Press shops and fabricators keep asking us how to move 5 t dies and weldments between crane bays without laying rails. I'd like us to build them a flat, battery-powered transfer cart. A crane loads it, and the operator walks beside it with a radio handset, with a wired pendant as backup. Expect 60 a year, built to order, at no more than about $35,000 each to build. We're a steel fabrication shop, so there's no budget for press tools, and our boring head only reaches 150 mm deep.

Loads are up to 3.5 x 1.8 m, and crane drivers set them down as much as 400 mm off the middle. The cart has to pass a 2.3 m door, stay under 4.5 m long with its top under 500 mm, and turn right round in an 8 m bay. Floors are old concrete. With one wheel in a 25 mm dip it must still pull, and I want 40 mm clear underneath. There are 5% ramps, and a wet yard to cross. We've promised 15 m/min, 48 V, 3.5 kW of drive power and three hours on a charge.

It charges from a 230 V, 16 A IEC 60309 plug, with battery ventilation to EN 62485-3. People need an emergency stop at every corner, and the cart must warn and stop when someone's in the way. It has to hold still without power, yet be towable when dead. Customers lash and tow with 3.25 t shackles, and lift the empty cart with 2.5 t swivel hoist rings on 5 t cranes, so keep it under 5 t. They should be able to change the battery with the same crane.

## Design

**What the floor and the crane driver ask**

The cart weighs 4.3 t, so with 5 t aboard a wheel carries 9,300 / 4 = 2,325 kg on average. I take 2,400 kg for a centred load. A 5% ramp pulls back with 9,300 x 9.81 x 0.05 = 4.6 kN. The hard cases are the load set down off centre, the dip, and turning from rest.

**Turning round in 8 m**

1. *Two driven wheels at the rear, two free castors in front.* The cart steers by the drive wheels' difference in speed. A steered front axle with 40 degrees of lock on this 2.5 m wheelbase sweeps a circle of about 10.3 m, which is too wide. Four steered drives would fit, but cost four of everything. Spinning about the middle of the drive axle, the far corner sweeps √(1,000² + 3,250²) = 3.4 m, so 6.8 m across.

2. *Castors 700 mm from the centreline, drive wheels 750.* With 120 mm of trail a castor swings out to 975 mm, 14 mm inside the skirt rail. At 750 it would hit the skirt.

**Keeping four wheels down**

3. *The castors share a rocker.* A rigid frame lifts a wheel over a dip. Four springs would share a 25 mm dip, a quarter each, so keeping half the empty wheel load limits them to 540 / 6.25 = 86 kg/mm. The payload's 1,250 kg a wheel would then sink the deck 15 mm and leave 35 of the 50 mm clearance, where 40 is asked. The rocker swings 1.5 degrees each way. With both castors turned inward, their narrowest stance, that covers 1,160 x tan 1.5° = 30 mm.

4. *The drive wheels take the sideways offset alone.* 400 mm across adds 5,000 x 0.4 / 1.5 = 1,333 kg, making about 3,730 kg on one wheel. Their treads are therefore 180 mm wide, against 140 on the castors; I rate them at 4,200 and 3,300 kg.

5. *300 mm wheels.* A 250 mm wheel would leave the gearbox, 100 mm in radius, 25 mm off the floor. A 350 mm wheel would raise the deck to the 500 mm limit. Cores are sand-cast steel from two patterns, with polyurethane of 93 Shore A cured onto them. The castor treads are crowned so that they twist more easily.

**A deep frame inside 450 mm**

6. *Box beams slotted through each other.* Rolled beams stacked in the same 350 mm would be 175 mm deep each. Slotted webs give both directions nearly the full depth, from laser-cut flat plate and with no press tools, which serves the cost. With 5 t at mid-wheelbase, each long beam takes 49 x 2.5 / 4 / 2 = 15.3 kN m. Its flanges alone, 342 mm apart, see about 37 MPa at the drain holes. Plate is 8 mm nominal S235.

7. *Wheel loads go into the cross beams.* The long beams arch over the wheel bays and are only 82 mm deep there. Two S355 bearers, 25.4 x 88 mm, span the 640 mm bay over each drive wheel. At 18.3 kN each, in the middle, they see 90 MPa.

**Torque at each axis**

8. *Drive wheels.* Each 1.75 kW brushless motor gives 11.1 N m at 1,500 rpm. Through 94:1 at 85% that is about 885 N m, and 1,770 at peak; the gearbox takes 1,500 and 2,400. Starting on the ramp needs an estimated 650 N m a wheel. Spinning from rest is worse. I estimate 320 N m to twist each castor, so 320 / 0.12 = 2.7 kN sideways at its swivel. Two of these, 2.5 m from the drive axle and worked against the 1.5 m track, ask 8.9 kN or 1,330 N m a wheel, and some 1,500 with rolling resistance.

9. *Shaft.* One 60 mm 42CrMo4 shaft passes through wheel and hollow gearbox, in two spherical roller bearings that forgive a welded bracket. 36.6 kN over 209 mm gives 125 MPa at the wheel's keyways. The 160 mm gearbox key sees 52 MPa at rated torque.

10. *Brakes.* A spring-applied 16 N m brake on each motor holds 16 x 94 = 1,500 N m at the wheel; the ramp asks 340. Pull-and-turn handles behind the rear skirt hold the brakes open for towing.

11. *Swivels and rocker.* In a spin both castors trail to one side, and the rocker puts 820 / 1,400 of the front load on one of them. With the payload 400 mm forward that is 5,600 x 0.59 = 3,300 kg, all that its tread is rated for. The trail then tilts its slewing ring with 3.9 kN m; the ring is rated for 12. The rocker turns on a 60 mm pin in two bronze bushes at about 11 MPa. Rubber buffers spring it, and steel stops end its travel.

**Battery, power and stopping**

12. *24 lead-acid cells, 250 Ah.* At 432 kg they fit the mass limit, so lithium's saving isn't worth its price. The long beams close off the sides, so the tray lifts out through a flush hatch that also carries 5 t: on the middles of only three ribs, it would bend them, stiffened by the plate they are welded to, to about 135 MPa of S355's 345. Six tubes vent charging gas through 118 cm² of outlets; EN 62485-3 asks 92.

13. *Two normally closed stop channels into a safety relay.* They run through the corner, panel and pendant stops, the receiver's stop relay, the charger interlock and the brake-release switches. The relay alone feeds contactors and brakes. Each end has an alarm lamp and an obstacle detector.

14. *The control box is a drawer* in the right side. Loops of cable behind it let it slide out for wiring and service. The signal cables to the two ends have conduits of their own; the motors' screened Hall and brake leads share a conduit with their power cables. No cable crosses a moving joint. Some plugs on the logic board would fit each other's sockets, so each is keyed to its own. Their far ends would still fit either motor or controller, so the motors' power cables, their Hall and brake leads and the controllers' command leads are tagged left and right at both ends: swapped, they could make the cart lurch or turn the wrong way.

**Made here**

- Plates, skirts, brackets: laser-cut, some folded. Edges that a hand meets are broken.
- Channels, conduits, lug bearers: sawn from stock.
- Rocker and forks: welded, stress-relieved, then machined on their seats. The rocker boss is bored from both ends, within the head's 150 mm.
- Housings, caps, spacers: turned.
- Stop cups and handset holders: PA12 powder, without moulds.
- Bought: gearmotors, brakes, bearings, slewing rings, cells, charger, controllers, radio.

**Order of assembly**

1. Weld the frame upside down on its deck, tap the hoist and skirt holes, paint, and stencil the load marks on the deck.
2. Build both drives on the bench and bolt them up to their pads.
3. Hang the castors on the rocker, lift it in, and push its pin in from the front.
4. Fit conduit bushes, control box, charger and mains inlet.
5. Lower in the battery and plug it in.
6. Screw on the skirts, lay in the hatch, plug the hoist holes.

For service the skirts come off with M6 screws, and the battery leaves by crane.

**Check against the brief**

- 5 t payload: static hand sums hold, with about 71 MPa of 235 in one long beam when the load is 400 mm to its side, and 185 of 345 in the rocker. Fatigue at the shafts' keyways and the welds has to be worked out; load test to come.
- Load 3.5 x 1.8 m: met when centred, on a 4.0 x 2.0 m deck. Set down 400 mm off across, it overhangs by 300 mm and won't clear the door. Can it be reset before a door?
- Door 2.3 m: met, 2,026 mm over the stop buttons; to be checked again with scanners on the corners. Length: met, 4,132 mm over the tow lugs. Height: met, 450 mm.
- 8 m bay: met for space, 6.8 m, or 2 x √(900² + 3,400²) = 7.0 m with a load 400 mm forward. Spinning from rest with 5 t is to be tested, and is **missed** with the load 400 mm to one side: 8.9 kN from a wheel carrying 9.7 needs a grip of 0.92. There, or with the load far forward, where a drive wheel may slip, turns must start rolling; whether the metre left is room enough is still to be worked out.
- 400 mm off centre: the drive treads are within their rating on the level, 3,730 of 4,200 kg. A castor in a spin has nothing to spare, so the tread's maker must confirm 3,300 kg, or it must be wider; to be tested. **Missed on the ramp**, where I expect enough grip only within 300 mm across. With 4.3 kN to pull under 9.7 kN on the light wheel (2,325 - 1,333 = 992 kg), the drive treads need a wet grip of 0.44, and more when they lead uphill; a compound that still carries 3,730 kg has to be found and tested.
- 25 mm dip: met for the rocker's travel, 30 mm; pulling out of one with 5 t is to be tested.
- 40 mm clearance: met on a level floor, 50 mm empty and about 1.5 less on loaded treads. **Missed** beside a drive wheel in a 25 mm dip, where about 22 mm is left, and over a sharp 5% crest, about 16 mm. Drive wheels of 345 mm under a 495 mm deck would leave about 44 and 61 mm, enough for 4 mm of tread wear, but need new gearing, drive brackets and castor forks: do you want them?
- 5% ramp, centred load: to be tested.
- 15 m/min: 1,500 / 94 x π x 0.3 = 15.0 on paper, to be tested loaded. 48 V, 3.5 kW: met.
- Three hours: to be tested; an estimated 20 A on the level gives 250 / 20 = 12.5 hours.
- Wet yard: drained and sealed; to be tested.
- Battery change by crane: provided, by four eyes on the tray; to be tested.
- Mains plug: met, as the charger gives 40 A x 57.6 V = 2.3 kW and the plug 3.7. Battery ventilation: the outlets are large enough by area; airflow is to be tested.
- Corner stops, alarms at both ends, radio handset, wired pendant, holding, towing: provided. Stopping for people: **missed at the sides**, which have no detector, and within 0.3 m of the ends, where the only one is blind; farther out, to be tested at the ends. Safety laser scanners standing out at two opposite corners must watch all sides and open both stop channels; they add cost. Their fields have to be worked out for a spin, and drawn in at the sides on the straight, or the operator alongside and the door's posts would stop the cart. Radio range is to be tested; the aerial sits in a steel recess.
- Under 5 t: met, 4.3 t. Hoist rings: 21 kN each if only two carry, against 24.5, so slings must stay within 30 degrees of upright.
- Shackles: met for lashing outward or down by the side lugs, whose 19 x 89 mm roots see about 61 MPa at 3.25 t, not for lifting. Tow ropes from those lugs that met ahead of the cart would rub on the skirts, so each end has its own tow lug, standing 66 mm out from the middle of the edge channel. Towing by it is to be tested.
- $35,000 and 60 a year: not costed or timed; prices and shop hours have to be added up. Flat plate, lead-acid cells and only two drives serve it.

One weak spot remains. A load far out over a front corner tips the deck onto the rocker's stop and lifts the far drive wheel, so the cart mustn't be driven like that. A switch at each rocker stop must cut the drive, and is still missing. It has to trip between the 1.2 degrees of a 25 mm dip and the stop at 1.5, which is only about 2 mm at the buffers, so its mount and setting have to be worked out. As the buffers can hold the deck short of the switch with a wheel already up, the deck also shows the 400 mm within which a load's middle may stand: black stripes on all four of its edges, 400 mm either side of the middle.

**A cart that can't see who walks beside it**

The scanners, the rocker switches, the drive treads' new compound and the larger wheels aren't in the model that follows. The first three hold up its release, and so do your answer on the wheels and the sums still open.

design.py (build123d, millimetres) builds the pieces and their assembly, and ends with product, the parts list, where each made piece names the folder of its shop programs. Its other words: bodies: what moves as one, the first standing still; joins: how the copies of a body hold; joints: a tree, each at 0 in the pose drawn; stops: copies that meet at the end of a range; couples: gears, screws, belts and cables; rolls: how it runs on the floor; cables: drawn only; order: each copy with the way it comes from, and how far; show: about six seconds of the product at work; along: threaded on before the wire is fixed; bends: pressed aside as the other moves; carries: the load of its use; yearly: how many are made in a year; spec: the ratings, loads, sizes and flows of such a product; drives: what moves each axis; tools: tool points with their payload; unit: two parts of one bought reducer or screw. Part 1 of 4:

FILE: design.py
"""Trackless battery transfer cart, 5 t: two driven wheels at the rear (+y), two castors on a rocker at the front."""

import math

from build123d import *


T2, T3, T6, T8, T10, T12, T20, T25, T32 = 1.9, 3.04, 6.35, 7.94, 9.53, 12.7, 19.05, 25.4, 31.75
BEND_R = {T2: 2, T3: 4, T6: 7, T8: 10}
SLOT_PLAY, TUBE_PLAY = 0.3, 0.3
LAP_PLAY, LEAD_IN, WELD_GAP, ROOT_RELIEF = 1.6, 6, 0.5, 10  # fit-up of hot-rolled stock: slots, their mouths, butted ends, the channels' root radii
JIG_PLAY = 0.3  # on a pin through two cheeks that are bored singly and welded on a mandrel
EDGE_BREAK, DECK_CORNER, FINGER_HOLE = 0.5, 2, 25  # cut edges that a hand meets are broken: outlines, and openings that take a finger
CLEAR = {3: 3.4, 4: 4.5, 5: 5.5, 6: 6.6, 8: 9, 10: 11, 12: 13.5, 16: 17.5}  # clearance holes for metric screws

# Body
WIDTH, LENGTH, HEIGHT, CLEARANCE = 2000, 4000, 450, 50
SIDE, END, UNDER = WIDTH / 2, LENGTH / 2, HEIGHT - T8
BAND_H, BAND_W, BAND_T = 88.9, 63.5, 9.525  # edge channel
BAND_Z = UNDER - BAND_H
HATCH_W, HATCH_L, HATCH_R, HATCH_GAP = 800, 1060, 10, 1
HATCH_RIB, HATCH_RIB_YS = [(340, 0), (340, -20), (332, -28), (255, -28), (195, -52)], (-395, -282, -141, 0, 141, 282, 395)
HATCH_EYES, EYE_THREAD, PLUG_DEPTH, GAS_WAY = (600, 2 * HATCH_RIB_YS[-1]), 15, 20, 24
SEAL_RUN, SEAL_R, SEAL_GROOVE, SEAL_STRIP = (750, 1020), 30, (12.7, 3.5), (6, 5)  # groove, strip: width, height
SILL_W, WEEP_D, WEEP_XS = 70, 12, (-230, 0, 230)

# Axes
TRACK, AXLE_Y, WHEEL_D, TREAD_T = 1500, 1250, 300, 25
DRIVE_W, CASTOR_W = 180, 140  # treads for 4200 and 3300 kg: the drive wheels alone take a load's side offset
WHEEL_X, AXLE_Z = TRACK / 2, WHEEL_D / 2
CASTOR_X, TRAIL, TREAD_CROWN, PIVOT_Z, TILT = 700, 120, 700, 200, 1.5  # the castors stand inside the track, to swing clear of the skirts

# Frame of box beams, slotted together and welded
BOX, FLANGE_W, BEAM_X, BEAM_Z, LAP_Z = 150, 174, 425, 92, 275
BATTERY_BEAM_Y, AXLE_BEAM_Y, END_BEAM_Y = 560, 885, 1675
CROSS_YS = [s * y for y in (BATTERY_BEAM_Y, AXLE_BEAM_Y, END_BEAM_Y) for s in (-1, 1)]
WEB_OFF, LAP_OFF = (BOX - T8) / 2, (BOX - T8 - LAP_PLAY) / 2  # once all are in, each web is wedged against the outer edge of its slots
WEB_XS = [s * BEAM_X + k * WEB_OFF for s in (-1, 1) for k in (-1, 1)]
MID_BAY, BAY_IN, BAY_OUT = BATTERY_BEAM_Y - BOX / 2, AXLE_BEAM_Y + BOX / 2, END_BEAM_Y - BOX / 2
BAY_Y, BAY_L = (BAY_IN + BAY_OUT) / 2, BAY_OUT - BAY_IN  # the wheel bays
ARCH_Z, ARCH_FOOT, ARCH_ANGLE = 360, 298, 85
ARCH_TOP = ARCH_FOOT - (ARCH_Z - BEAM_Z) / math.tan(math.radians(ARCH_ANGLE))
SIDE_RIB_XS, CENTRE_RIB_XS, CASTOR_RIB_OFF = (-830, -725, -620, 620, 725, 830), (-230, 0, 230), 235
ACCESS_D, ACCESS_Z = 150, 225  # in front, the way to the rocker pin and its nipple; behind, for the brakes' release cables
SHELF_Z, SHELF_W, SHELF_NOSE = 145, 415, 72
LUG_X, EYE_D, EYE_R, EYE_X, EYE_Z = SIDE - BAND_W - T32 / 2, 26, 36, 958, 305  # for the 19 mm pin of a 3.25 t shackle
TOW_EYE, TOW_H = 30, 80  # the tow lug's eye stands this far out from the edge channel, to leave room for the shackle
HOIST_Y, HOIST_THREAD = 1080, 30  # M20, through the deck into each lug bearer, for four 2.5 t swivel hoist rings
POWER_TUBE, SIGNAL_TUBE, GUIDE_TUBE = (60.325, 3), (25.4, 2.5), (44.45, 3)  # diameter, wall
POWER_X, POWER_Z, SIGNAL_X, SIGNAL_Z, MAINS_Y, CHARGE_Y, TUBE_OUT = 560, 215, 890, 400, -755, -700, 15
GUIDE_L, GUIDE_Z, HANGER_Y, HANGER_XS = 40, 175, 1085, (-150, 150)
GROMMET_HOLE, DRAIN_D, FLANGE_NOTCH = 60, 20, 8
VENT_TUBE_XS, VENT_TUBE_Z, VENT_OUTLET = (-288, -165, -65, 65, 165, 288), 398, 50

# Skirts
SKIRT_Z0, SKIRT_Z1, SEAM_Y, SEAM_GAP = 90, 352, 400, 2
NOTCH_W, NOTCH_Z, NOTCH_R, FRONT_NOTCH_Y, REAR_NOTCH_Y = 180, 257, 15, -1340, 1200
FRONT_VENT_Y, REAR_VENT_Y, VENT_Z = -990, 1520, 248
VENT_EYE, VENT_ARC, VENT_SLOT, VENT_RIM, VENT_SLIT, VENT_TOP, VENT_EAR, VENT_TAB = 50, 66, 20, 92, 4, 72, 112, (64, 26)
STOP_Y, STOP_Z, BEZEL, BEZEL_T, CUP_D, CUP_DEPTH, CUP_WALL, CUP_FLOOR, CUP_SCREWS = 1850, 265, (120, 100), 3, 82, 29, 3, 5, (96, 76)
LAMP_X, LAMP_SILL, LAMP_WINDOW, LAMP_BRACKET = -176, 227, (76, 65), (64, 37, 68)  # bracket: width, drop, reach
SENSOR_X, SENSOR_SILL, SENSOR_WINDOW, SENSOR_BRACKET = 200, 238, (54, 34), (48, 18, 68)
LAMP_SCREWS, SENSOR_SCREWS, DEVICE_IN, SENSOR_FEET = (38, 20), (30, 11), 38, 30  # screws: spacing, depth under the sill
POST_W, SEAM_POST_W, CORNER_LEG, RAIL_H, SCREW_EDGE = 60, 120, 80, 50.8, 30
RAIL_TOP, RAIL_X, RAIL_Y = BEAM_Z + RAIL_H, SIDE - T3 - T8, END - T3 - T8
SCREW_ZS, MID_POST_YS, END_POST_XS = (112, 325), (-1175, 1350), (-324, 324)
INLET_X, INLET_Y, INLET_Z, INLET_BOX, INLET_EARS, INLET_WINDOW = 890, -740, 250, (76, 80, 60), 96, (110, 130)
INLET_SHROUD, INLET_PINS, INLET_GLANDS = (43.5, 38), 17.5, (15, 26)  # IEC 60309-2, 16 A, 2P + E; glands: offset, length
RELEASE_X, RELEASE_Y, RELEASE_Z, RELEASE_WINDOW = 35, 1935, 250, (160, 110)  # the brakes' release handles, at the rear
BELLY, END_BELLY, HAND_HOLE, VENT_D = (BATTERY_BEAM_Y - FLANGE_W / 2, AXLE_BEAM_Y + FLANGE_W / 2), (END_BEAM_Y - FLANGE_W / 2, RAIL_Y), 110, 12
BELLY_HOLE_XS = (-WHEEL_X, 0, WHEEL_X)

# Wheels
CORE_D, RIM_IN, WHEEL_WEB, DISH_DRAFT = WHEEL_D - 2 * TREAD_T, 200, 44, 5
DRIVE_HUB, CASTOR_HUB = (110, 120), (130, CASTOR_W)  # diameter, length
CHEEK_IN, FORK_IN = [w / 2 + 8 for w in (DRIVE_W, CASTOR_W)]
CHEEK_OUT, FORK_OUT = CHEEK_IN + T20, FORK_IN + T20
WHEEL_SEAL = (70, 90, 10)  # DIN 3760

# Drives, measured outward from the wheel's middle
SHAFT_D, SHAFT_K6, SHAFT_G6, END_CHAMFER, END_THREAD, THREAD_ROOM = 60, 60.02, 59.97, 1.5, 30, 4
KEY, GEAR_KEY, KEY_SEAT, KEY_ROOM = (18, 11, 80), (18, 11, 160), 7, 4.4  # DIN 6885: two of form B in the wheel, one of form A in the gearbox
DRIVE_BEARING, BEARING_AT, FLOAT = (60, 110, 28), DRIVE_W / 2, 1  # 22212; the inboard one floats, and is greased for life
HOUSING_D, HOUSING_FLANGE, HOUSING_IN, HOUSING_OUT, HOUSING_PCD, SEAL_LIP = 140, 192, BEARING_AT - 15, BEARING_AT + 42, 166, (80, 3)
CAP_T, CAP_PCD, CAP_BORE, CAP_DOME, CAP_POCKET, SHAFT_WASHER = 11, 125, 98, (70, 5), (50, 8), 72
BRACKET_Z, BRACKET_TOP, PAD = 310, 290, (DRIVE_W + 110, 410)
PAD_BOLTS, PAD_DOWELS, DOWEL_D = [(x, y) for x in (-65, 0, 65) for y in (-178, 178)], [(-130, -178), (130, 178)], 12
PAD_Z, DOWEL_FIT, DOWEL_PLAY = BRACKET_Z + T20, 0.03, 0.5  # the dowels guide the drive onto its pad, and the bolts hold it
GEAR_AT, GEAR_W, GEAR_R, GEAR_CENTRES, GEAR_WALL, HOLLOW_D, RATIO = -BEARING_AT - 56, 174, 100, 150, 10, 85, 94
SHAFT_OUT, SHAFT_IN, GEAR_KEY_AT = BEARING_AT + DRIVE_BEARING[2], GEAR_AT - GEAR_W + 2, GEAR_AT - GEAR_W / 2 + 2
ARM_REACH, ARM_AT, ARM_T, ARM_BUFFER, ARM_TUBE = 295, 45, 20, (60, 20), (28.575, 5.8)  # the buffers are 22 high before they are squeezed
MOTOR_D, MOTOR_L, MOTOR_FLANGE, MOTOR_SPIGOT, MOTOR_PCD, MOTOR_SHAFT = 140, 260, (200, 12), 130, 165, (24, 50)  # IEC 60072 flange FF165
MOTOR_X, TERMINAL_BOX, TERMINAL_AT, TERMINAL_UP = WHEEL_X + GEAR_AT - GEAR_W, (56, 90, 90), 190, 90
BRAKE_D, BRAKE_L, BRAKE_PCD, BRAKE_BORE, BRAKE_FLANGE = 128, 57.4, 112, 20, 9
BRAKE_LEVER, BRAKE_ANCHOR = 128, BRAKE_L + 16

# Castors
WHEEL_BEARING = (50, 90, 21.75, 20, 17)  # 30210: bore, outside, width, cone, cup
SLEW, SLEW_RACE, SLEW_STEP, SLEW_PCDS, SLEW_BOLTS, SLEW_PILOT = (145, 300, 50), 220, 6, (175, 270), 8, 3  # slewing ring: bore, outside, height
CUP_AT, AXLE_D, AXLE_HEAD, AXLE_FLATS, AXLE_END, NUT_THREAD, RELIEF = CASTOR_W / 2 - 35, 50, (68, 12), 60, CASTOR_W / 2 + 40, 45, 3.15
SHIM = (62, 50.1, 1)  # DIN 988, picked at assembly: one sets the bearings' play, two fill the fork
AXLE_STOP, CUP_PRESS = (60, 20), 0.03  # the cups sit in N7 seats
CROWN_Z, CROWN_D, CROWN_T, CROWN_THREAD, FORK_TOP, FORK_R = 305, 240, 30, 19, 130, 50
SLEW_Z, SLEW_NIPPLE_Z, SLEW_RECESS, CROWN_PILOT = CROWN_Z + CROWN_T, 14, SLEW[1] + 0.5, SLEW[0] - 0.2
JIG_D = 9  # holes that hold a plate on the mill and in the welding jig
FORK_JIG, PAD_JIG, CROWN_JIG = [(10, 255), (70, 255)], (270, 270), (70, 70)

# Rocker
ROCKER_IN, ROCKER_PAD_L, COVER_L, TIE_X, TIE_Z = 190, 330, 960, 370, 135  # the plates pass on either side of the slewing rings
ROCKER_OUT, BOSS_D, BOSS_BORE = ROCKER_IN + T25, 101.6, 63.5
ROCKER_BELLY = [(200, 90, 60), (465, 120, 40), (548, 297, 180), (790, 297, 60)]  # x, z, radius; it arches 7 clear of the castor's swing, with 185 MPa at 3300 kg a wheel
ROCKER_TIP, ROCKER_BACK, ROCKER_SADDLE = (360, 412), (580, 412, 30), (270, 335, 60)
STOP_LAND = [(x, PIVOT_Z + (ARCH_Z - PIVOT_Z - x * math.sin(math.radians(TILT))) / math.cos(math.radians(TILT)), 30) for x in (534, 320)]  # it lies flat on the arch at full tilt
PIN_D, PIN_FIT, BUSH_D, BUSH_L, BUSH_SEAT, BUSH_FLANGE = 60, 59.94, 70, 40, 42, (90, 4)
CLEVIS_IN, CLEVIS_W, CLEVIS_ZS, CLEVIS_ARCH = ROCKER_OUT + BUSH_FLANGE[1] + 0.8, 180, (135, 335), 350
PIN_ENDS, GREASE_AT, GREASE_WAY, GREASE_CROSS, NIPPLE_THREAD = (-CLEVIS_IN - T25 - 2, CLEVIS_IN + T25 + 18), ROCKER_OUT - BUSH_L - 8, 14.5, 4, 10
KEEPER, KEEPER_BITE, KEEPER_SCREWS = (120, 45), 9, [(-40, PIVOT_Z + 48), (40, PIVOT_Z + 48)]
BUMP_D, BUMP_H = 100, 50  # both buffers touch their arches when level; at full tilt one is squeezed 11
COVER_TOP = ARCH_Z - BUMP_H

# Battery
CELL, CELL_GAP, COLUMNS, ROWS, POLE_X, POLE_D, POLE_H = (158, 141, 320), 0.1, 4, 6, 40, 20, 24
PACKING, END_PACKING = (400, 290, 8), 600  # packs of leaves, slid in after the cells and counted to suit; they keep the cells off the tray's bends
TRAY_X, TRAY_Y = [(count * (size + CELL_GAP) - CELL_GAP) / 2 + PACKING[2] for count, size in zip((COLUMNS, ROWS), CELL)]
TRAY_LIP, CELL_Z = MID_BAY - 3, CLEARANCE + T6
CELL_TOP = CELL_Z + CELL[2]
TRAY_TOP, TRAY_EYE_Y, TRAY_EYE_Z, TRAY_EYE_D = 340, 212, CELL_TOP + 24, 30
TRAY_GUIDE, TRAY_GUIDE_Y, TRAY_LAND = (14, 220), 300, 60
LINK_Z, END_ROW_Y = CELL_TOP + 18, (ROWS - 1) / 2 * (CELL[1] + CELL_GAP)
LEDGE, LEDGE_L, TRAY_BOLT_X, TRAY_BOLT_Y = (38, T20), 600, 200, 464
FUSE, FUSE_SCREWS = (90, 32, 34), [(-52, 0), (52, 0)]
SOCKET_Y, SOCKET_Z, SOCKET_BODY, SOCKET_FLANGE, SOCKET_SCREWS, SOCKET_POLES, PLUG_L = -440, 385, (25, 52, 70), 80, 62, 26, 54

# Control box and charger
PANEL_X, PANEL_W, BOX_BACK, BOX_Y, BOX_LIP, BOX_TOP = 922, 784, 650, 314, 345, 340
POST_LIP, PULL_Y = 350, 333
PANEL_SCREW_Y, PANEL_SCREW_ZS = 372, [(RAIL_TOP + BAND_Z) / 2 + k * 70 for k in (-1, 1)]
RIM_W, LID_LIP, GASKET_T, GASKET_HOLE, LID_SPACER = 23, 12, 3, 7.7, (8, 4.3, 2)  # the gasket grips the spacers, which let the lid squeeze it by a third
RIM_XS, LID_Z = (BOX_BACK + T3 - RIM_W, PANEL_X + RIM_W), BOX_TOP + T3 + LID_SPACER[2]
FLANGE_SCREWS = [(sum(RIM_XS) / 2, s * (BOX_LIP - 9)) for s in (-1, 1)]
LID_SCREWS = [(x, k * (BOX_LIP - 9) / 2) for x in (RIM_XS[0] + 9, RIM_XS[1] - 9) for k in range(-2, 3)] + FLANGE_SCREWS
CHASSIS, CHASSIS_X, CHASSIS_Z = (250, 610), 788, SHELF_Z + T3 + T8
CHASSIS_STUDS = [(x, y) for x in (678, 898) for y in (-225, 280)]
PANEL_HOLE, STEM_LUGS = 22.5, (23, 6, 1, 4)  # IEC 60947-5-1
PANEL_DEVICES = {  # y, z, hole
    "isolator": (-255, 290, PANEL_HOLE), "key": (-170, 300, PANEL_HOLE), "lamp": (-110, 300, PANEL_HOLE), "selector": (-110, 235, PANEL_HOLE),
    "aerial": (-78, 318, 6.5), "meter": (-35, 295, 52.5), "stop": (55, 295, PANEL_HOLE), "pendant": (268, 285, 20.2),
    "travel": (125, 300, 8.5), "turn": (165, 300, 8.5), "spin": (205, 300, 8.5),
}
HANDSET, HOLDER_YS, HOLDER_Z, HOLDER_H, HOLDER_WALL, HOLDER_SCREWS = (160, 60, 36), (-210, 0), 160, 34, 3, 182
PENDANT_STOP, PENDANT_STOP_X = 30, -56
CONTROLLER_YS, BUNDLE = (245, 130), 10
GLAND_SIZES = {25: (30, 30), 20: (25, 27), 16: (19, 23)}  # thread: spanner, height
CABLE_GLANDS = {"power": (16, 25), "battery": (11, 20), "charger": (16, 25), "signal": (9, 16)}  # cable's diameter, gland's thread
BACK_GLANDS = {"plus": (-270, 290, "battery"), "minus": (-205, 318, "battery"), "charger": (-85, 315, "charger"), "front": (-230, 262, "signal"), "rear": (285, 272, "signal"),
               "left power": (CONTROLLER_YS[0], 315, "power"), "right power": (CONTROLLER_YS[1], 315, "power"), "left signal": (168, 288, "signal"), "right signal": (70, 288, "signal")}
BREATHER = (-40, SHELF_Z + 14)
FOOT_T = 4
UNITS = {  # on the chassis plate: middles, case, screws about the middle
    "controller": ([(800, y) for y in CONTROLLER_YS], (130, 100, 60), [(x, y) for x in (-72, 72) for y in (-38, 38)]),
    "contactor": ([(815, -240), (815, -170)], (80, 54, 46), [(-47, 0), (47, 0)]),
    "safety": ([(690, 150)], (23, 100, 90), [(0, -57), (0, 57)]),
    "converter": ([(710, -145)], (70, 110, 36), [(0, -62), (0, 62)]),
    "receiver": ([(825, -95)], (110, 60, 34), [(-62, 0), (62, 0)]),
    "terminals": ([(712, 0)], (40, 100, 42), [(0, -57), (0, 57)]),
}
STUD_H, POWER_STUDS = 14, {"controller": (0, 45), "fuse": (-30, 30), "contactor": (-20, 20)}
BOARD, BOARD_X, STANDOFF_H = (160, 120, 1.6), 825, 10
BOARD_HOLES = [(x, y) for x in (-75, 75) for y in (-55, 55)] + [(0, -38), (0, 38)]
BOARD_PLUGS = {"right motor": (-51, 53), "left motor": (-16, 53), "right drive": (19, 53), "left drive": (52, 53), "rear": (-73, 34), "safety": (-73, 0),
               "supply": (-62, -52), "charger": (-48, -53), "front": (-28, -53), "coil": (-3, -53), "radio": (26, -53), "selector": (53, -53),
               "stop": (73, -39), "travel": (73, -24), "turn": (73, -11), "spin": (73, 2), "lamp": (73, 16), "pendant": (62, 24)}
CHARGER, CHARGER_X = (240, 400, 150), 700
CHARGER_FEET = [(x, y) for x in (-95, 95) for y in (-170, 170)]
JUNCTION, JUNCTION_X, JUNCTION_Z, JUNCTION_EARS = (140, 90, 56), 700, 300, 170
EARTH_X, EARTH_PAD, STUD_HOLE = 940, (60, 60, T20), 9.5
EARTH_LUG_T, PLAIN_WASHER, LOCK_WASHER = 1, (16, 8.4, 1.6), (15, 8.4, 0.8)

X, Y, Z = Vector(1, 0, 0), Vector(0, 1, 0), Vector(0, 0, 1)
CUT, SIDES = Mode.SUBTRACT, (-1, 1)


# ---------------------------------------------------------------- features

def rect(x0, x1, y0, y1, mode=Mode.ADD, r=0):
    with Locations(((x0 + x1) / 2, (y0 + y1) / 2)):
        if r:
            RectangleRounded(abs(x1 - x0), abs(y1 - y0), r, mode=mode)
        else:
            Rectangle(abs(x1 - x0), abs(y1 - y0), mode=mode)


def pierce(d, points):
    with Locations(*points):
        Circle(d / 2, mode=CUT)


def rod(d, z0, z1, points=((0, 0),), mode=Mode.ADD):
    with Locations(*[(x, y, (z0 + z1) / 2) for x, y in points]):
        Cylinder(d / 2, abs(z1 - z0), mode=mode)


def bore(d, z0, z1, points=((0, 0),)):
    rod(d, z0, z1, points, CUT)


def cross_rod(d, start, way, length, mode=Mode.ADD):
    with Locations(Plane(start, z_dir=way)):
        Cylinder(d / 2, length, align=(Align.CENTER, Align.CENTER, Align.MIN), mode=mode)


def block(w, h, z0, z1, points=((0, 0),), mode=Mode.ADD):
    with Locations(*[(x, y, (z0 + z1) / 2) for x, y in points]):
        Box(w, h, abs(z1 - z0), mode=mode)


def hexagon(flats, z0, z1, mode=Mode.ADD):
    with BuildSketch(Plane.XY.offset(z0)) as outline:
        RegularPolygon(flats / 2, 6, major_radius=False)
    extrude(outline.sketch, z1 - z0, mode=mode)


def rims(part, *where):
    """The circular edges about z at each (diameter, height)."""
    return [e for e in part.edges().filter_by(GeomType.CIRCLE) if any(abs(2 * e.radius - d) < 0.005 and (e.arc_center - Z * z).length < 0.005 for d, z in where)]


def handled_wires(face):
    """The outline of a plate's face and its openings, without the screw holes."""
    return [w for w in face.wires() if max(w.bounding_box().size) > FINGER_HOLE]


def handled_edges(plate, sides=SIDES):
    """The edges of those wires, on a plate's lower (-1) and upper (1) face."""
    return [e for face in plate.faces().filter_by(Plane.XY) if round(face.normal_at().Z) in sides for w in handled_wires(face) for e in w.edges()]


def circle_of(pcd, count, start=0):
    return [(pcd / 2 * math.cos(a), pcd / 2 * math.sin(a)) for a in (math.radians(start + 360 * k / count) for k in range(count))]


def corners_of(w, h, x=0, y=0):
    return [(x + i * w / 2, y + j * h / 2) for i in SIDES for j in SIDES]


def symmetric(half):
    return [*half, *[(-x, y) for x, y in reversed(half)]]


def corner_at(sketch, *points):
    return [sketch.vertices().sort_by_distance((*p, 0))[0] for p in points]


def folded(points, t):
    """The section of a bent sheet: one face runs through the points, and the metal lies to its left."""
    face = [Vector(p) for p in points]
    ways = [(b - a).normalized() for a, b in zip(face, face[1:])]
    lefts = [Z.cross(w) for w in ways]
    back = [p + (a + b) * (t / (1 + a.dot(b))) for p, a, b in zip(face, [lefts[0], *lefts], [*lefts, lefts[-1]])]
    with BuildSketch() as section:
        Polygon(*face, *reversed(back), align=None)
        for k in range(1, len(face) - 1):
            inner, outer = (back[k], face[k]) if ways[k - 1].cross(ways[k]).Z > 0 else (face[k], back[k])
            fillet(corner_at(section, (inner.X, inner.Y)), BEND_R[t])
            fillet(corner_at(section, (outer.X, outer.Y)), BEND_R[t] + t)
    return section.sketch


def hat(inside, lip, floor, top, t):
    """A trough with both rims folded outward."""
    return folded(symmetric([(-lip, top - t), (-inside - t, top - t), (-inside - t, floor)]), t)


def flat(w, h, t, *holes):
    """A rectangular plate about its middle; holes are (diameter, points)."""
    with BuildPart() as plate:
        with BuildSketch():
            Rectangle(w, h)
            for d, points in holes:
                pierce(d, points)
        extrude(amount=t)
    return plate.part


def ring(outside, inside, length, edge=0):
    with BuildPart() as tube:
        rod(outside, 0, length)
        bore(inside, 0, length)
        if edge:
            chamfer(tube.edges().filter_by(GeomType.CIRCLE), edge)
    return tube.part


def conduit(tube, length):
    return ring(tube[0], tube[0] - 2 * tube[1], length)


# ---------------------------------------------------------------- frame

def make_deck():
    with BuildPart() as deck:
        with BuildSketch():
            RectangleRounded(LENGTH, WIDTH, DECK_CORNER)
            RectangleRounded(HATCH_L, HATCH_W, HATCH_R, mode=CUT)
            pierce(20, corners_of(2 * HOIST_Y, 2 * LUG_X))
        extrude(amount=T8)
        chamfer(handled_edges(deck, [1]), EDGE_BREAK)  # its lower edges lie on the frame
    return deck.part


def seal_track(width):
    with BuildSketch() as track:
        for s, mode in ((1, Mode.ADD), (-1, CUT)):
            RectangleRounded(SEAL_RUN[0] + s * width, SEAL_RUN[1] + s * width, SEAL_R + s * width / 2, mode=mode)
    return track.sketch


def make_hatch():
    """It lies steel on steel on the long beams and the sills, and its own weight squeezes the seal in its groove by 30%."""
    with BuildPart() as hatch:
        with BuildSketch():
            RectangleRounded(HATCH_W - 2 * HATCH_GAP, HATCH_L - 2 * HATCH_GAP, HATCH_R - HATCH_GAP)
            pierce(12, corners_of(*HATCH_EYES))  # M12, for four eyebolts
        extrude(amount=T8)
        chamfer(handled_edges(hatch), EDGE_BREAK)
        extrude(seal_track(SEAL_GROOVE[0]), SEAL_GROOVE[1], mode=CUT)
    return hatch.part


def make_hatch_sill():
    """It is seal-welded between the top flanges and dressed flush. What runs down the hatch's seam weeps through it into the drained cross beam."""
    return flat(2 * (BEAM_X - WELD_GAP) - FLANGE_W, SILL_W, T8, (WEEP_D, [(x, HATCH_L / 2 - MID_BAY - T8 - SILL_W / 2) for x in WEEP_XS]))


def make_hatch_rib():
    """It lies between two rows of poles; its shallow ends clear the links, and charging gas passes through its scallops."""
    with BuildPart() as rib:
        with BuildSketch() as outline:
            Polygon(*symmetric(HATCH_RIB)[::-1], align=None)
            fillet(corner_at(outline, *symmetric(HATCH_RIB[-2:])), 60)
            pierce(GAS_WAY, [(x, 0) for x in VENT_TUBE_XS[1:-1]])
        extrude(amount=T25)
    return rib.part


def make_eye_rib():
    """The eyebolts' holes end blind in it, so no water gets through them."""
    plain = make_hatch_rib()
    with BuildPart() as rib:
        add(plain)
        for s in SIDES:
            cross_rod(12, (s * HATCH_EYES[0] / 2, 0, T25 / 2), -Y, EYE_THREAD, CUT)
            cross_rod(10.3, (s * HATCH_EYES[0] / 2, 0, T25 / 2), -Y, EYE_THREAD + THREAD_ROOM, CUT)
    return rib.part


def edge_channel(length, outlets=()):
    with BuildPart() as channel:
        with BuildSketch(Plane.XZ):
            Polygon(*symmetric([(length / 2, 0), (length / 2 - BAND_W, BAND_W)]), align=None)  # mitred ends
        extrude(amount=BAND_H / 2, both=True)
        block(length, BAND_H - 2 * BAND_T, BAND_T, BAND_W, mode=CUT)
        if outlets:
            bore(VENT_OUTLET, 0, BAND_T, outlets)
            chamfer(channel.edges().filter_by(GeomType.CIRCLE).group_by(Axis.Z)[0], EDGE_BREAK)
    return channel.part


def make_side_channel():
    return edge_channel(LENGTH)


def make_end_channel():
    return edge_channel(WIDTH)


def make_tail_channel():
    return edge_channel(WIDTH, [(x, VENT_TUBE_Z - BAND_Z - BAND_H / 2) for x in VENT_TUBE_XS])


def tongues(reach):
    """The ends of a web that reach into the edge channels, clear of their root radii."""
    tip, low, high = reach - BAND_T - LAP_PLAY, BAND_Z + BAND_T + LAP_PLAY, UNDER - BAND_T - LAP_PLAY
    Polygon(*symmetric([(tip - ROOT_RELIEF, low), (tip, low + ROOT_RELIEF), (tip, high - ROOT_RELIEF), (tip - ROOT_RELIEF, high)]), align=None)


def laps(xs, t, mouth, root):
    """Slots with flared mouths, for plates t thick that cross a web."""
    side, flare = (t + LAP_PLAY) / 2, math.copysign(2 * LEAD_IN, root - mouth)
    with Locations(*[(x, 0) for x in xs]):
        Polygon(*symmetric(sorted([(side + LEAD_IN, mouth), (side, mouth + flare), (side, root)], key=lambda p: p[1])), align=None, mode=CUT)


def make_long_web():
    foot = BEAM_Z + T8
    with BuildPart() as web:
        with BuildSketch() as outline:
            rect(BAND_W + WELD_GAP - END, END - BAND_W - WELD_GAP, foot, UNDER - T8)
            tongues(END)
            with Locations((-BAY_Y, 0), (BAY_Y, 0)):
                Polygon(*symmetric([(ARCH_FOOT, foot), (ARCH_TOP, ARCH_Z + T8)]), align=None, mode=CUT)
            fillet(corner_at(outline, *[(s * BAY_Y + k * ARCH_TOP, ARCH_Z + T8) for s in SIDES for k in SIDES]), BEND_R[T8] + T8)
            for s in SIDES:
                for y0, y1 in (BELLY, END_BELLY):
                    rect(s * (y0 - LAP_PLAY / 2), s * (y1 + LAP_PLAY / 2), foot, foot + T8, CUT)
            laps([y + s * LAP_OFF for y in CROSS_YS for s in SIDES], T8, UNDER - T8, LAP_Z)
            pierce(GROMMET_HOLE, [(SOCKET_Y, SOCKET_Z)])
            pierce(4, corners_of(SOCKET_SCREWS, SOCKET_SCREWS, SOCKET_Y, SOCKET_Z))
            pierce(SIGNAL_TUBE[0] + TUBE_PLAY, [(MAINS_Y, POWER_Z), (CHARGE_Y, POWER_Z)])
        extrude(amount=T8)
    return web.part


def cross_web(ribs, power_xs=(), end=False, vented=False):
    foot = BEAM_Z + 2 * T8
    with BuildPart() as web:
        with BuildSketch():
            rect(BAND_W + WELD_GAP - SIDE, SIDE - BAND_W - WELD_GAP, foot, UNDER)
            rect(WELD_GAP - RAIL_X, RAIL_X - WELD_GAP, foot, BAND_Z - LAP_PLAY)
            tongues(SIDE)
            with Locations((-BEAM_X, UNDER), (BEAM_X, UNDER)):
                Rectangle(FLANGE_W + LAP_PLAY, 2 * T8, mode=CUT)
            laps([k * BEAM_X + s * LAP_OFF for k in SIDES for s in SIDES], T8, foot, LAP_Z)
            pierce(SIGNAL_TUBE[0] + TUBE_PLAY, [(SIGNAL_X, SIGNAL_Z)])
            for x in power_xs:
                pierce(POWER_TUBE[0] + TUBE_PLAY, [(x, POWER_Z)])
            if end:
                pierce(ACCESS_D, [(0, ACCESS_Z)])
                pierce(8, [(JUNCTION_X + s * JUNCTION_EARS / 2, JUNCTION_Z) for s in SIDES])
            else:
                laps(ribs, T20, UNDER, BAND_Z)
            if vented:
                pierce(POWER_TUBE[0] + LAP_PLAY, [(x, VENT_TUBE_Z + LAP_PLAY / 2) for x in VENT_TUBE_XS])
        extrude(amount=T8)
    return web.part


def make_battery_web():
    return cross_web(SIDE_RIB_XS, (-POWER_X, POWER_X))


def make_axle_web():
    return cross_web(SIDE_RIB_XS + CENTRE_RIB_XS)


def make_end_web():
    return cross_web((), end=True)


def make_rear_battery_web():
    return cross_web(SIDE_RIB_XS, (POWER_X,), vented=True)


def make_rear_axle_web():
    return cross_web(SIDE_RIB_XS + CENTRE_RIB_XS, (POWER_X,), vented=True)


def make_rear_end_web():
    return cross_web((), end=True, vented=True)


def make_top_flange():
    with BuildPart() as flange:
        with BuildSketch():
            Rectangle(LENGTH - 2 * (BAND_W + WELD_GAP), FLANGE_W)
            rect(-MID_BAY, MID_BAY, FLANGE_W / 2 - FLANGE_NOTCH, FLANGE_W, CUT, r=FLANGE_NOTCH - 1)  # room for the battery to pass
        extrude(amount=T8)
    return flange.part


def make_bottom_flange():
    return flat(2 * (BAY_Y - ARCH_FOOT), FLANGE_W, T8, (DRAIN_D, [(k * 2 * MID_BAY / 3, 0) for k in (-1, 0, 1)]))


def make_end_flange():
    return flat(RAIL_Y - BAY_Y - ARCH_FOOT, FLANGE_W, T8)


def make_belly_plate():
    """The bottom flange that the battery beam and the axle beam share."""
    return flat(2 * RAIL_X, BELLY[1] - BELLY[0], T8, (HAND_HOLE, [(x, 0) for x in BELLY_HOLE_XS]),
                (DRAIN_D, [(x, s * (AXLE_BEAM_Y - BATTERY_BEAM_Y) / 2) for x in BELLY_HOLE_XS for s in SIDES]))


def make_end_belly_plate():
    """One row of holes drains the end beam, the other the pan between it and the end rail"""
    with BuildPart() as plate:
        with BuildSketch():
            RectangleRounded(2 * RAIL_X, END_BELLY[1] - END_BELLY[0], BEND_R[T8])
            pierce(DRAIN_D, [(x, s * (sum(END_BELLY) / 2 - END_BEAM_Y)) for x in BELLY_HOLE_XS for s in SIDES])
        extrude(amount=T8)
    return plate.part


def make_box_end():
    return flat(BOX - 2 * T8 - LAP_PLAY, UNDER - BEAM_Z - 3 * T8, T8, (VENT_D, [(0, 0)]))


def make_arch_flange():
    with BuildPart() as arch:
        extrude(folded(symmetric([(ARCH_FOOT, BEAM_Z + T8), (ARCH_TOP, ARCH_Z + T8)]), T8), FLANGE_W)
    return arch.part


def make_side_rib():
    return flat(2 * BAY_IN, BAND_H, T20)


def make_centre_rib():
    return flat(BAY_OUT - MID_BAY - BOX - 2 * WELD_GAP, BAND_H, T20)


def make_end_rib():
    return flat(END - BAND_W - BAY_OUT - BOX - 2 * WELD_GAP, BAND_H, T20)


def make_castor_rib():
    with BuildPart() as rib:
        with BuildSketch():
            rect(BEAM_X + FLANGE_W / 2 + SLOT_PLAY, LUG_X - T32 / 2, ARCH_Z + T8, UNDER)
            rect(BEAM_X + BOX / 2, WHEEL_X, ARCH_Z + T8, UNDER - T8)
            SlotCenterPoint((LUG_X, SIGNAL_Z), (SIGNAL_X, SIGNAL_Z), SIGNAL_TUBE[0] + 3 * TUBE_PLAY, mode=CUT)
        extrude(amount=T20)
    return rib.part


def make_lug_bearer():
    """A crane lifts the cart by hoist rings that stand on the deck and screw into these; the holes drain right through."""
    mouth = (HOIST_Y - BAY_Y, BAND_H / 2, T32 / 2)
    with BuildPart() as bearer:
        block(BAY_L - SLOT_PLAY, BAND_H, 0, T32)
        cross_rod(20, mouth, -Y, HOIST_THREAD, CUT)
        cross_rod(17.5, mouth, -Y, BAND_H, CUT)
    return bearer.part


def make_lug():
    """It stands across the skirt's notch, and takes the shackle of a lashing that pulls outward or down."""
    with BuildPart() as lug:
        extrude(cheek_outline(EYE_R, LUG_X - T32 / 2 - EYE_X, EYE_R, BAND_Z - EYE_Z), T20)
        bore(EYE_D, 0, T20)
    return lug.part


def make_tow_lug():
    """It stands out from the middle of an end channel, so that a tow rope clears the skirts."""
    with BuildPart() as lug:
        extrude(cheek_outline(EYE_R, -TOW_H / 2, TOW_H / 2, TOW_EYE), T20)
        bore(EYE_D, 0, T20)
        chamfer(handled_edges(lug), EDGE_BREAK)
    return lug.part


def make_drive_bearer():
    return flat(BAY_L - SLOT_PLAY, UNDER - PAD_Z - T25, T25)


def make_drive_pad():
    return flat(*PAD, T25, (16, PAD_BOLTS), (DOWEL_D + DOWEL_PLAY, PAD_DOWELS))


def make_clevis_bearer():
    with BuildPart() as bearer:
        with BuildSketch():
            rect(SLOT_PLAY / 2 - BAY_OUT, -BAY_IN - SLOT_PLAY / 2, CLEVIS_ZS[0] - 15, UNDER)
            rect(-AXLE_Y - CLEVIS_IN, -AXLE_Y + CLEVIS_IN, 0, CLEVIS_ARCH, CUT, r=10)
        extrude(amount=T25)
    return bearer.part


def make_clevis_cheek():
    with BuildPart() as cheek:
        with BuildSketch():
            rect(-CLEVIS_W / 2, CLEVIS_W / 2, CLEVIS_ZS[0] - PIVOT_Z, CLEVIS_ZS[1] - PIVOT_Z)
            pierce(PIN_D + JIG_PLAY, [(0, 0)])
            pierce(10, [(x, z - PIVOT_Z) for x, z in KEEPER_SCREWS])
        extrude(amount=T25)
        chamfer(rims(cheek, (PIN_D + JIG_PLAY, T25)), 1)
    return cheek.part


def make_torque_bracket():
    with BuildPart() as bracket:
        with BuildSketch() as outline:
            rect(-40, 40, -35, BAY_OUT - AXLE_Y - ARM_REACH)
            fillet(outline.vertices().group_by(Axis.Y)[0], 20)
            pierce(16, [(0, 0)])
        extrude(amount=T20)
    return bracket.part


def make_shelf():
    with BuildPart() as shelf:
        with BuildSketch():
            rect(BEAM_X + BOX / 2, BEAM_X + BOX / 2 + SHELF_W, SLOT_PLAY / 2 - MID_BAY, MID_BAY - SLOT_PLAY / 2)
            rect(BEAM_X + BOX / 2, BEAM_X + BOX / 2 + SHELF_W + SHELF_NOSE, 10 - BOX_LIP, BOX_LIP - 10)  # the control box slides out over this nose
            pierce(CLEAR[8], [(CHARGER_X + x, y) for x, y in CHARGER_FEET])
        extrude(amount=T12)
    return shelf.part


def make_tray_ledge():
    return flat(LEDGE_L, *LEDGE, (12, [(s * TRAY_BOLT_X, TRAY_BOLT_Y - MID_BAY + LEDGE[0] / 2) for s in SIDES]))


def make_power_conduit():
    return conduit(POWER_TUBE, BAY_IN - MID_BAY + 2 * TUBE_OUT)


def make_vent_tube():
    """Six of them lead charging gas from under the hatch to free air, by 118 cm2 of outlets in the tail channel (EN 62485-3 asks 92); air comes in round the tray."""
    return conduit(POWER_TUBE, END - BAND_T - WELD_GAP - MID_BAY)


def make_charger_conduit():
    return conduit(POWER_TUBE, BOX + 2 * TUBE_OUT)


def make_signal_conduit():
    return conduit(SIGNAL_TUBE, BAY_OUT + BOX - MID_BAY + 2 * TUBE_OUT)


def make_cross_conduit():
    return conduit(SIGNAL_TUBE, 2 * (BEAM_X + TUBE_OUT) + BOX)


def make_cable_guide():
    return conduit(GUIDE_TUBE, GUIDE_L)


def make_cable_hanger():
    """It holds the left motor's cables off the axle beam."""
    with BuildPart() as hanger:
        with BuildSketch() as outline:
            rect(BAY_IN - HANGER_Y, 40, -40, 40)
            fillet(outline.vertices().group_by(Axis.X)[-1], 25)
            pierce(POWER_TUBE[0] - 2 * POWER_TUBE[1], [(0, 0)])
        extrude(amount=T8)
    return hanger.part


def make_release_bracket():
    with BuildPart() as bracket:
        with BuildSketch() as outline:
            rect(-2 * RELEASE_X, 2 * RELEASE_X, BEAM_Z + 2 * T8, RELEASE_Z + RELEASE_X)
            fillet(outline.vertices().group_by(Axis.Y)[-1], 20)
            pierce(12, [(s * RELEASE_X, RELEASE_Z) for s in SIDES])
        extrude(amount=T8)
    return bracket.part


def make_earth_pad():
    """It is left bare, and the earth lug is screwed down flat on it."""
    return flat(*EARTH_PAD, (8, [(0, 0)]))


def make_inlet_bracket():
    """It holds the mains inlet on the frame, so that the skirt comes off without it."""
    with BuildPart() as bracket:
        with BuildSketch() as outline:
            rect(BOX - BAY_IN - INLET_Y, INLET_EARS / 2 + 12, -INLET_BOX[1] / 2, INLET_BOX[1] / 2)
            fillet(outline.vertices().group_by(Axis.X)[-1], 10)
            pierce(6, [(s * INLET_EARS / 2, 0) for s in SIDES])
        extrude(amount=T8)
    return bracket.part


def lower_rail(reach, screws):
    with BuildPart() as rail:
        with BuildSketch():
            Rectangle(2 * (reach - T3 - CORNER_LEG), RAIL_H)
            pierce(6, [(s, SCREW_ZS[0] - BEAM_Z - RAIL_H / 2) for s in screws])
        extrude(amount=T8)
        chamfer(handled_edges(rail), EDGE_BREAK)
    return rail.part


def make_left_rail():
    return lower_rail(END, [*MID_POST_YS, *[s * SEAM_Y + k * SCREW_EDGE for s in SIDES for k in SIDES]])


def make_right_rail():
    return lower_rail(END, [*MID_POST_YS, *[s * (SEAM_Y + SCREW_EDGE) for s in SIDES]])


def make_end_rail():
    return lower_rail(SIDE, END_POST_XS)


def post(width, screws):
    with BuildPart() as plate:
        with BuildSketch():
            rect(-width / 2, width / 2, RAIL_TOP, BAND_Z)
            pierce(6, [(s, SCREW_ZS[1]) for s in screws])
        extrude(amount=T8)
    return plate.part


def make_skirt_post():
    return post(POST_W, [0])


def make_seam_post():
    return post(SEAM_POST_W, [-SCREW_EDGE, SCREW_EDGE])


def make_corner_post():
    with BuildPart() as corner:
        extrude(Pos(0, 0, BEAM_Z) * folded([(0, CORNER_LEG), (0, 0), (CORNER_LEG, 0)], T8), BAND_Z - BEAM_Z)
        for z in SCREW_ZS:
            cross_rod(6, (SCREW_EDGE - T3, 0, z), Y, T8, CUT)
            cross_rod(6, (0, SCREW_EDGE - T3, z), X, T8, CUT)
    return corner.part


def make_recess_post():
    """The cheek of the control recess; it fits either way up."""
    middle, half = (RAIL_TOP + BAND_Z) / 2, (BAND_Z - RAIL_TOP) / 2
    with BuildPart() as cheek:
        extrude(folded([(PANEL_X, POST_LIP), (PANEL_X, SEAM_Y), (SIDE - T3, SEAM_Y), (SIDE - T3, SEAM_Y + POST_W)], T6), half, both=True)
        for z in PANEL_SCREW_ZS:
            cross_rod(6, (PANEL_X, PANEL_SCREW_Y, z - middle), -X, T6, CUT)
        for s in SIDES:
            cross_rod(6, (SIDE - T3, SEAM_Y + SCREW_EDGE, s * (SCREW_ZS[1] - middle)), -X, T6, CUT)
    return cheek.part


# ---------------------------------------------------------------- skirts

def vent():
    """The horseshoe of slots that airs a wheel bay."""
    with BuildSketch() as slots:
        Circle(VENT_EYE / 2)
        rect(-VENT_TAB[0] / 2, VENT_TAB[0] / 2, VENT_TOP - VENT_TAB[1], VENT_TOP)
        for start in (180, 283):
            SlotArc(CenterArc((0, 0), VENT_ARC, start, 77, mode=Mode.PRIVATE), VENT_SLOT)
        for start in (184, 274):
            SlotArc(CenterArc((0, 0), VENT_RIM, start, 82, mode=Mode.PRIVATE), VENT_SLIT)
        for s in SIDES:
            rim, shoulder = VENT_RIM - VENT_SLIT / 2, VENT_TOP / 2
            rect(s * rim, s * (rim + VENT_SLIT), VENT_SLIT, shoulder)
            rect(s * rim, s * VENT_EAR, shoulder, shoulder + VENT_SLIT)
            rect(s * (VENT_EAR - VENT_SLIT), s * VENT_EAR, shoulder, VENT_TOP)
            rect(s * (VENT_TAB[0] / 2 + 2 * VENT_SLIT), s * VENT_EAR, VENT_TOP - VENT_SLIT, VENT_TOP)
    return slots.sketch


def side_skirt(s, notch_y, vent_y, post_y, inlet=False):
    slots = vent()
    with BuildPart() as skirt:
        with BuildSketch():
            rect(s * (SEAM_Y + SEAM_GAP / 2), s * (END - T3 - SLOT_PLAY), SKIRT_Z0, SKIRT_Z1)
            rect(notch_y - NOTCH_W / 2, notch_y + NOTCH_W / 2, NOTCH_Z, HEIGHT, CUT, r=NOTCH_R)
            with Locations((vent_y, VENT_Z)):
                add(slots, mode=CUT)
            pierce(CUP_D + 1, [(s * STOP_Y, STOP_Z)])
            pierce(3, corners_of(*CUP_SCREWS, s * STOP_Y, STOP_Z))
            pierce(CLEAR[6], [(y, z) for y in (s * (SEAM_Y + SCREW_EDGE), post_y, s * (END - SCREW_EDGE)) for z in SCREW_ZS])
            if inlet:
                with Locations((INLET_Y, INLET_Z)):
                    RectangleRounded(*INLET_WINDOW, NOTCH_R, mode=CUT)
        extrude(amount=T3)
        chamfer(handled_edges(skirt), EDGE_BREAK)
    return skirt.part


def make_front_skirt():
    return side_skirt(-1, FRONT_NOTCH_Y, FRONT_VENT_Y, MID_POST_YS[0])


def make_inlet_skirt():
    return side_skirt(-1, FRONT_NOTCH_Y, FRONT_VENT_Y, MID_POST_YS[0], inlet=True)


def make_rear_skirt():
    return side_skirt(1, REAR_NOTCH_Y, REAR_VENT_Y, MID_POST_YS[1])


def make_middle_skirt():
    with BuildPart() as skirt:
        with BuildSketch():
            rect(SEAM_GAP / 2 - SEAM_Y, SEAM_Y - SEAM_GAP / 2, SKIRT_Z0, SKIRT_Z1)
            pierce(CLEAR[6], [(s * (SEAM_Y - SCREW_EDGE), z) for s in SIDES for z in SCREW_ZS])
        extrude(amount=T3)
        chamfer(handled_edges(skirt), EDGE_BREAK)
    return skirt.part


def bracket_screws():
    return [(x + s * pitch / 2, sill - down) for x, sill, (pitch, down) in ((LAMP_X, LAMP_SILL, LAMP_SCREWS), (SENSOR_X, SENSOR_SILL, SENSOR_SCREWS)) for s in SIDES]


def end_screws():
    return [(x, z) for x in (SCREW_EDGE - SIDE, *END_POST_XS, SIDE - SCREW_EDGE) for z in SCREW_ZS]


def end_skirt(release=False):
    with BuildPart() as skirt:
        with BuildSketch():
            rect(-SIDE, SIDE, SKIRT_Z0, SKIRT_Z1)
            for x, sill, (w, h) in ((LAMP_X, LAMP_SILL, LAMP_WINDOW), (SENSOR_X, SENSOR_SILL, SENSOR_WINDOW)):
                rect(x - w / 2, x + w / 2, sill, sill + h, CUT, r=3)
            pierce(3, bracket_screws())
            pierce(CLEAR[6], end_screws())
            if release:
                with Locations((0, RELEASE_Z)):
                    RectangleRounded(*RELEASE_WINDOW, NOTCH_R, mode=CUT)
        extrude(amount=T3)
        chamfer(handled_edges(skirt), EDGE_BREAK)
    return skirt.part


def make_end_skirt():
    return end_skirt()


def make_tail_skirt():
    return end_skirt(release=True)


def window_bracket(size, screws, d, holes):
    """It is screwed on outside the skirt and reaches in over the window's sill."""
    width, drop, reach = size
    with BuildPart() as bracket:
        extrude(Plane.YZ * folded([(0, -drop), (0, BEND_R[T2]), (reach, BEND_R[T2])], T2), width / 2, both=True)
        for s in SIDES:
            cross_rod(CLEAR[3], (s * screws[0] / 2, 0, -screws[1]), -Y, T2, CUT)
        bore(d, 0, BEND_R[T2] + T2, holes)
    return bracket.part


def make_lamp_bracket():
    return window_bracket(LAMP_BRACKET, LAMP_SCREWS, 12.5, [(0, DEVICE_IN)])


def make_sensor_bracket():
    return window_bracket(SENSOR_BRACKET, SENSOR_SCREWS, CLEAR[4], [(0, DEVICE_IN + s * SENSOR_FEET / 2) for s in SIDES])


def make_stop_cup():
    floor = BEZEL_T - CUP_DEPTH
    with BuildPart() as cup:
        with BuildSketch():
            RectangleRounded(*BEZEL, 14)
            pierce(CLEAR[3], corners_of(*CUP_SCREWS))
        extrude(amount=BEZEL_T)
        rod(CUP_D, floor - CUP_FLOOR, 0)
        bore(CUP_D - 2 * CUP_WALL, floor, BEZEL_T)
        bore(PANEL_HOLE, floor - CUP_FLOOR, floor)
        fillet(rims(cup, (CUP_D - 2 * CUP_WALL, floor), (CUP_D - 2 * CUP_WALL, BEZEL_T)), 2)
        chamfer(rims(cup, (CUP_D, floor - CUP_FLOOR)), 1)
    return cup.part

# ---------------------------------------------------------------- wheels and drives

def core_section(width, hub, bore_d, stock=0):
    """Half the section of a dished wheel core; stock is the foundry's allowance on its turned faces."""
    lean, web = math.tan(math.radians(DISH_DRAFT)), WHEEL_WEB / 2
    hub_z, rim_z = hub[1] / 2 + stock, width / 2 + stock
    roots = [(RIM_IN / 2, web), (hub[0] / 2, web)]
    upper = [(CORE_D / 2 + stock, rim_z), (RIM_IN / 2 + lean * (rim_z - web), rim_z), *roots, (hub[0] / 2 - lean * (hub_z - web), hub_z), (bore_d / 2, hub_z)]
    with BuildSketch() as section:
        Polygon(*upper, *[(r, -z) for r, z in reversed(upper)], align=None)
        fillet(corner_at(section, *[(r, s * z) for r, z in roots for s in SIDES]), 12)
    return Plane.XZ * section.sketch


def make_drive_core():
    with BuildPart() as core:
        revolve(core_section(DRIVE_W, DRIVE_HUB, SHAFT_D), Axis.Z)
        chamfer(rims(core, *[(d, s * w / 2) for d, w in ((SHAFT_D, DRIVE_HUB[1]), (CORE_D, DRIVE_W)) for s in SIDES]), 1)
        block(SHAFT_D / 2, KEY[0], -DRIVE_W, DRIVE_W, [(s * (SHAFT_D / 4 + KEY_ROOM), 0) for s in SIDES], CUT)
    return core.part


def make_castor_core():
    seat = WHEEL_BEARING[1] - CUP_PRESS
    with BuildPart() as core:
        revolve(core_section(CASTOR_W, CASTOR_HUB, WHEEL_BEARING[1] - 10), Axis.Z)
        for s in SIDES:
            bore(seat, s * CUP_AT, s * CASTOR_W / 2)
        chamfer(rims(core, *[(d, s * CASTOR_W / 2) for d in (seat, CORE_D) for s in SIDES]), 1)
    return core.part


def make_tread():
    with BuildPart() as tread:
        rod(WHEEL_D, 1 - DRIVE_W / 2, DRIVE_W / 2 - 1)
        chamfer(tread.edges().filter_by(GeomType.CIRCLE), 4)
        bore(CORE_D, -DRIVE_W, DRIVE_W)
    return tread.part


def make_castor_tread():
    """It is crowned, to twist easily on the floor."""
    edge = CASTOR_W / 2 - 1
    shoulder = WHEEL_D / 2 - TREAD_CROWN + math.sqrt(TREAD_CROWN ** 2 - (edge - 3) ** 2)
    with BuildPart() as tread:
        with BuildSketch(Plane.XZ):
            with BuildLine():
                sides = Polyline((shoulder, edge - 3), (shoulder - 3, edge), (CORE_D / 2, edge), (CORE_D / 2, -edge), (shoulder - 3, -edge), (shoulder, 3 - edge))
                ThreePointArc(sides @ 1, (WHEEL_D / 2, 0), sides @ 0)
            make_face()
        revolve(axis=Axis.Z)
    return tread.part


def keyway(size, depth, d, z, side=1):
    """A closed keyway in the +x or -x side of a shaft."""
    with BuildSketch(Plane((side * (d / 2 - depth), 0, z), x_dir=Z, z_dir=X * side)) as slot:
        SlotOverall(size[2], size[0])
    extrude(slot.sketch, size[1], mode=CUT)


def make_drive_shaft():
    """A plain ground shaft through wheel and gearbox; a washer at each end clamps all that sits on it."""
    with BuildPart() as shaft:
        rod(SHAFT_G6, SHAFT_IN, SHAFT_OUT)
        rod(SHAFT_K6, -SHAFT_OUT - FLOAT, SHAFT_OUT)
        chamfer(rims(shaft, (SHAFT_G6, SHAFT_IN), (SHAFT_K6, SHAFT_OUT)), END_CHAMFER)
        for s in SIDES:
            keyway((*KEY[:2], KEY[2] + KEY[0]), KEY_SEAT, SHAFT_D, 0, s)
        keyway(GEAR_KEY, KEY_SEAT, SHAFT_D, GEAR_KEY_AT)
        for s, end in zip(SIDES, (SHAFT_IN, SHAFT_OUT)):
            bore(16, end, end - s * END_THREAD)
            bore(14, end, end - s * (END_THREAD + THREAD_ROOM))
    return shaft.part


def make_shaft_washer():
    """Its M16 screw is tightened to 40 N m only, with thread locker, as the inner washer bridges the gearbox's hollow shaft."""
    return ring(SHAFT_WASHER, CLEAR[16], T10)


def make_inner_spacer():
    return ring(WHEEL_SEAL[0], SHAFT_D + 0.1, BEARING_AT + FLOAT - DRIVE_HUB[1] / 2, 0.8)


def make_wheel_spacer():
    return ring(WHEEL_SEAL[0], SHAFT_D + 0.1, BEARING_AT - DRIVE_HUB[1] / 2, 0.8)


def make_gearbox_spacer():
    return ring(WHEEL_SEAL[0], SHAFT_D + 0.1, -GEAR_AT - BEARING_AT - FLOAT - DRIVE_BEARING[2], 0.8)


def make_bearing_housing():
    spigot = HOUSING_D - 0.06
    with BuildPart() as housing:
        rod(spigot, HOUSING_IN, CHEEK_OUT)
        rod(HOUSING_FLANGE, CHEEK_OUT, HOUSING_OUT)
        bore(SEAL_LIP[0], HOUSING_IN, HOUSING_OUT)
        bore(WHEEL_SEAL[1], HOUSING_IN + SEAL_LIP[1], HOUSING_OUT)
        bore(DRIVE_BEARING[1], BEARING_AT, HOUSING_OUT)
        chamfer(rims(housing, (spigot, HOUSING_IN), (HOUSING_FLANGE, HOUSING_OUT), (DRIVE_BEARING[1], HOUSING_OUT), (WHEEL_SEAL[1], BEARING_AT)), 1)
        bore(CLEAR[12], CHEEK_OUT, HOUSING_OUT, circle_of(HOUSING_PCD, 6))
        bore(8, HOUSING_OUT - 12, HOUSING_OUT, circle_of(CAP_PCD, 4, 45))
        bore(6.8, HOUSING_OUT - 16, HOUSING_OUT, circle_of(CAP_PCD, 4, 45))
    return housing.part


def bearing_cap(play, sealed):
    spigot, tip, top = DRIVE_BEARING[1] - 0.1, BEARING_AT + DRIVE_BEARING[2] + play, HOUSING_OUT + CAP_T
    with BuildPart() as cap:
        rod(spigot, tip, HOUSING_OUT)
        rod(HOUSING_D + 2, HOUSING_OUT, top)
        if sealed:
            step = top - SEAL_LIP[1] - WHEEL_SEAL[2] - 1
            bore(CAP_BORE, tip, step)
            bore(WHEEL_SEAL[1], tip, top - SEAL_LIP[1])
            bore(SEAL_LIP[0], tip, top)
            chamfer(rims(cap, (WHEEL_SEAL[1], step)), 1)
        else:
            rod(CAP_DOME[0], top, top + CAP_DOME[1])
            bore(CAP_BORE, tip, HOUSING_OUT)
            bore(CAP_POCKET[0], tip, HOUSING_OUT + CAP_POCKET[1])
            bore(8, tip, top + CAP_DOME[1])  # M8 x 1 for the grease nipple
        chamfer(rims(cap, (spigot, tip), (HOUSING_D + 2, top)), 1)
        bore(CLEAR[8], HOUSING_OUT, top, circle_of(CAP_PCD, 4, 45))
    return cap.part


def make_outer_cap():
    return bearing_cap(0, sealed=False)


def make_inner_cap():
    return bearing_cap(2 * FLOAT, sealed=True)


def cheek_outline(r, x0, x1, top):
    """A round of radius r about the axle, and tangents from it up to the ends of the top edge."""
    def tangent(x, s):
        a = math.atan2(top, x) - s * math.acos(r / math.hypot(x, top))
        return r * math.cos(a), r * math.sin(a)
    with BuildSketch() as outline:
        with BuildLine():
            Polyline(tangent(x1, 1), (x1, top), (x0, top), tangent(x0, -1))
            ThreePointArc(tangent(x0, -1), (0, -r), tangent(x1, 1))
        make_face()
    return outline.sketch


def make_drive_cheek():
    with BuildPart() as cheek:
        extrude(cheek_outline(AXLE_Z - CLEARANCE, -BRACKET_TOP / 2, BRACKET_TOP / 2, BRACKET_Z - AXLE_Z), T20)
        bore(HOUSING_D, 0, T20)
        bore(12, 0, T20, circle_of(HOUSING_PCD, 6))
        chamfer(rims(cheek, (HOUSING_D, T20)), 1)
    return cheek.part


def make_arm_sleeve():
    """The torque arm's bolt, of class 8.8, is tightened on it to 200 N m (75 kN, 180 MPa), and it sets the buffers' squeeze."""
    return conduit(ARM_TUBE, ARM_T + 2 * ARM_BUFFER[1])


def make_arm_washer():
    return ring(ARM_BUFFER[0], CLEAR[16], T10)


def make_drive_top():
    return flat(*PAD, T20, (CLEAR[16], PAD_BOLTS), (DOWEL_D - DOWEL_FIT, PAD_DOWELS))


# ---------------------------------------------------------------- castors and rocker

def make_fork_cheek():
    with BuildPart() as cheek:
        extrude(cheek_outline(FORK_R, -TRAIL - FORK_TOP / 2, FORK_TOP / 2 - TRAIL, CROWN_Z - AXLE_Z), T20)
        bore(AXLE_D + JIG_PLAY, 0, T20)
        bore(JIG_D, 0, T20, [(y - TRAIL, z - AXLE_Z) for y, z in FORK_JIG])
        chamfer(rims(cheek, (AXLE_D + JIG_PLAY, T20)), 1)
    return cheek.part


def slew_bolts(k):
    """The bolts of the slewing ring's inner (0) or outer (1) ring."""
    return circle_of(SLEW_PCDS[k], SLEW_BOLTS, 180 / SLEW_BOLTS)
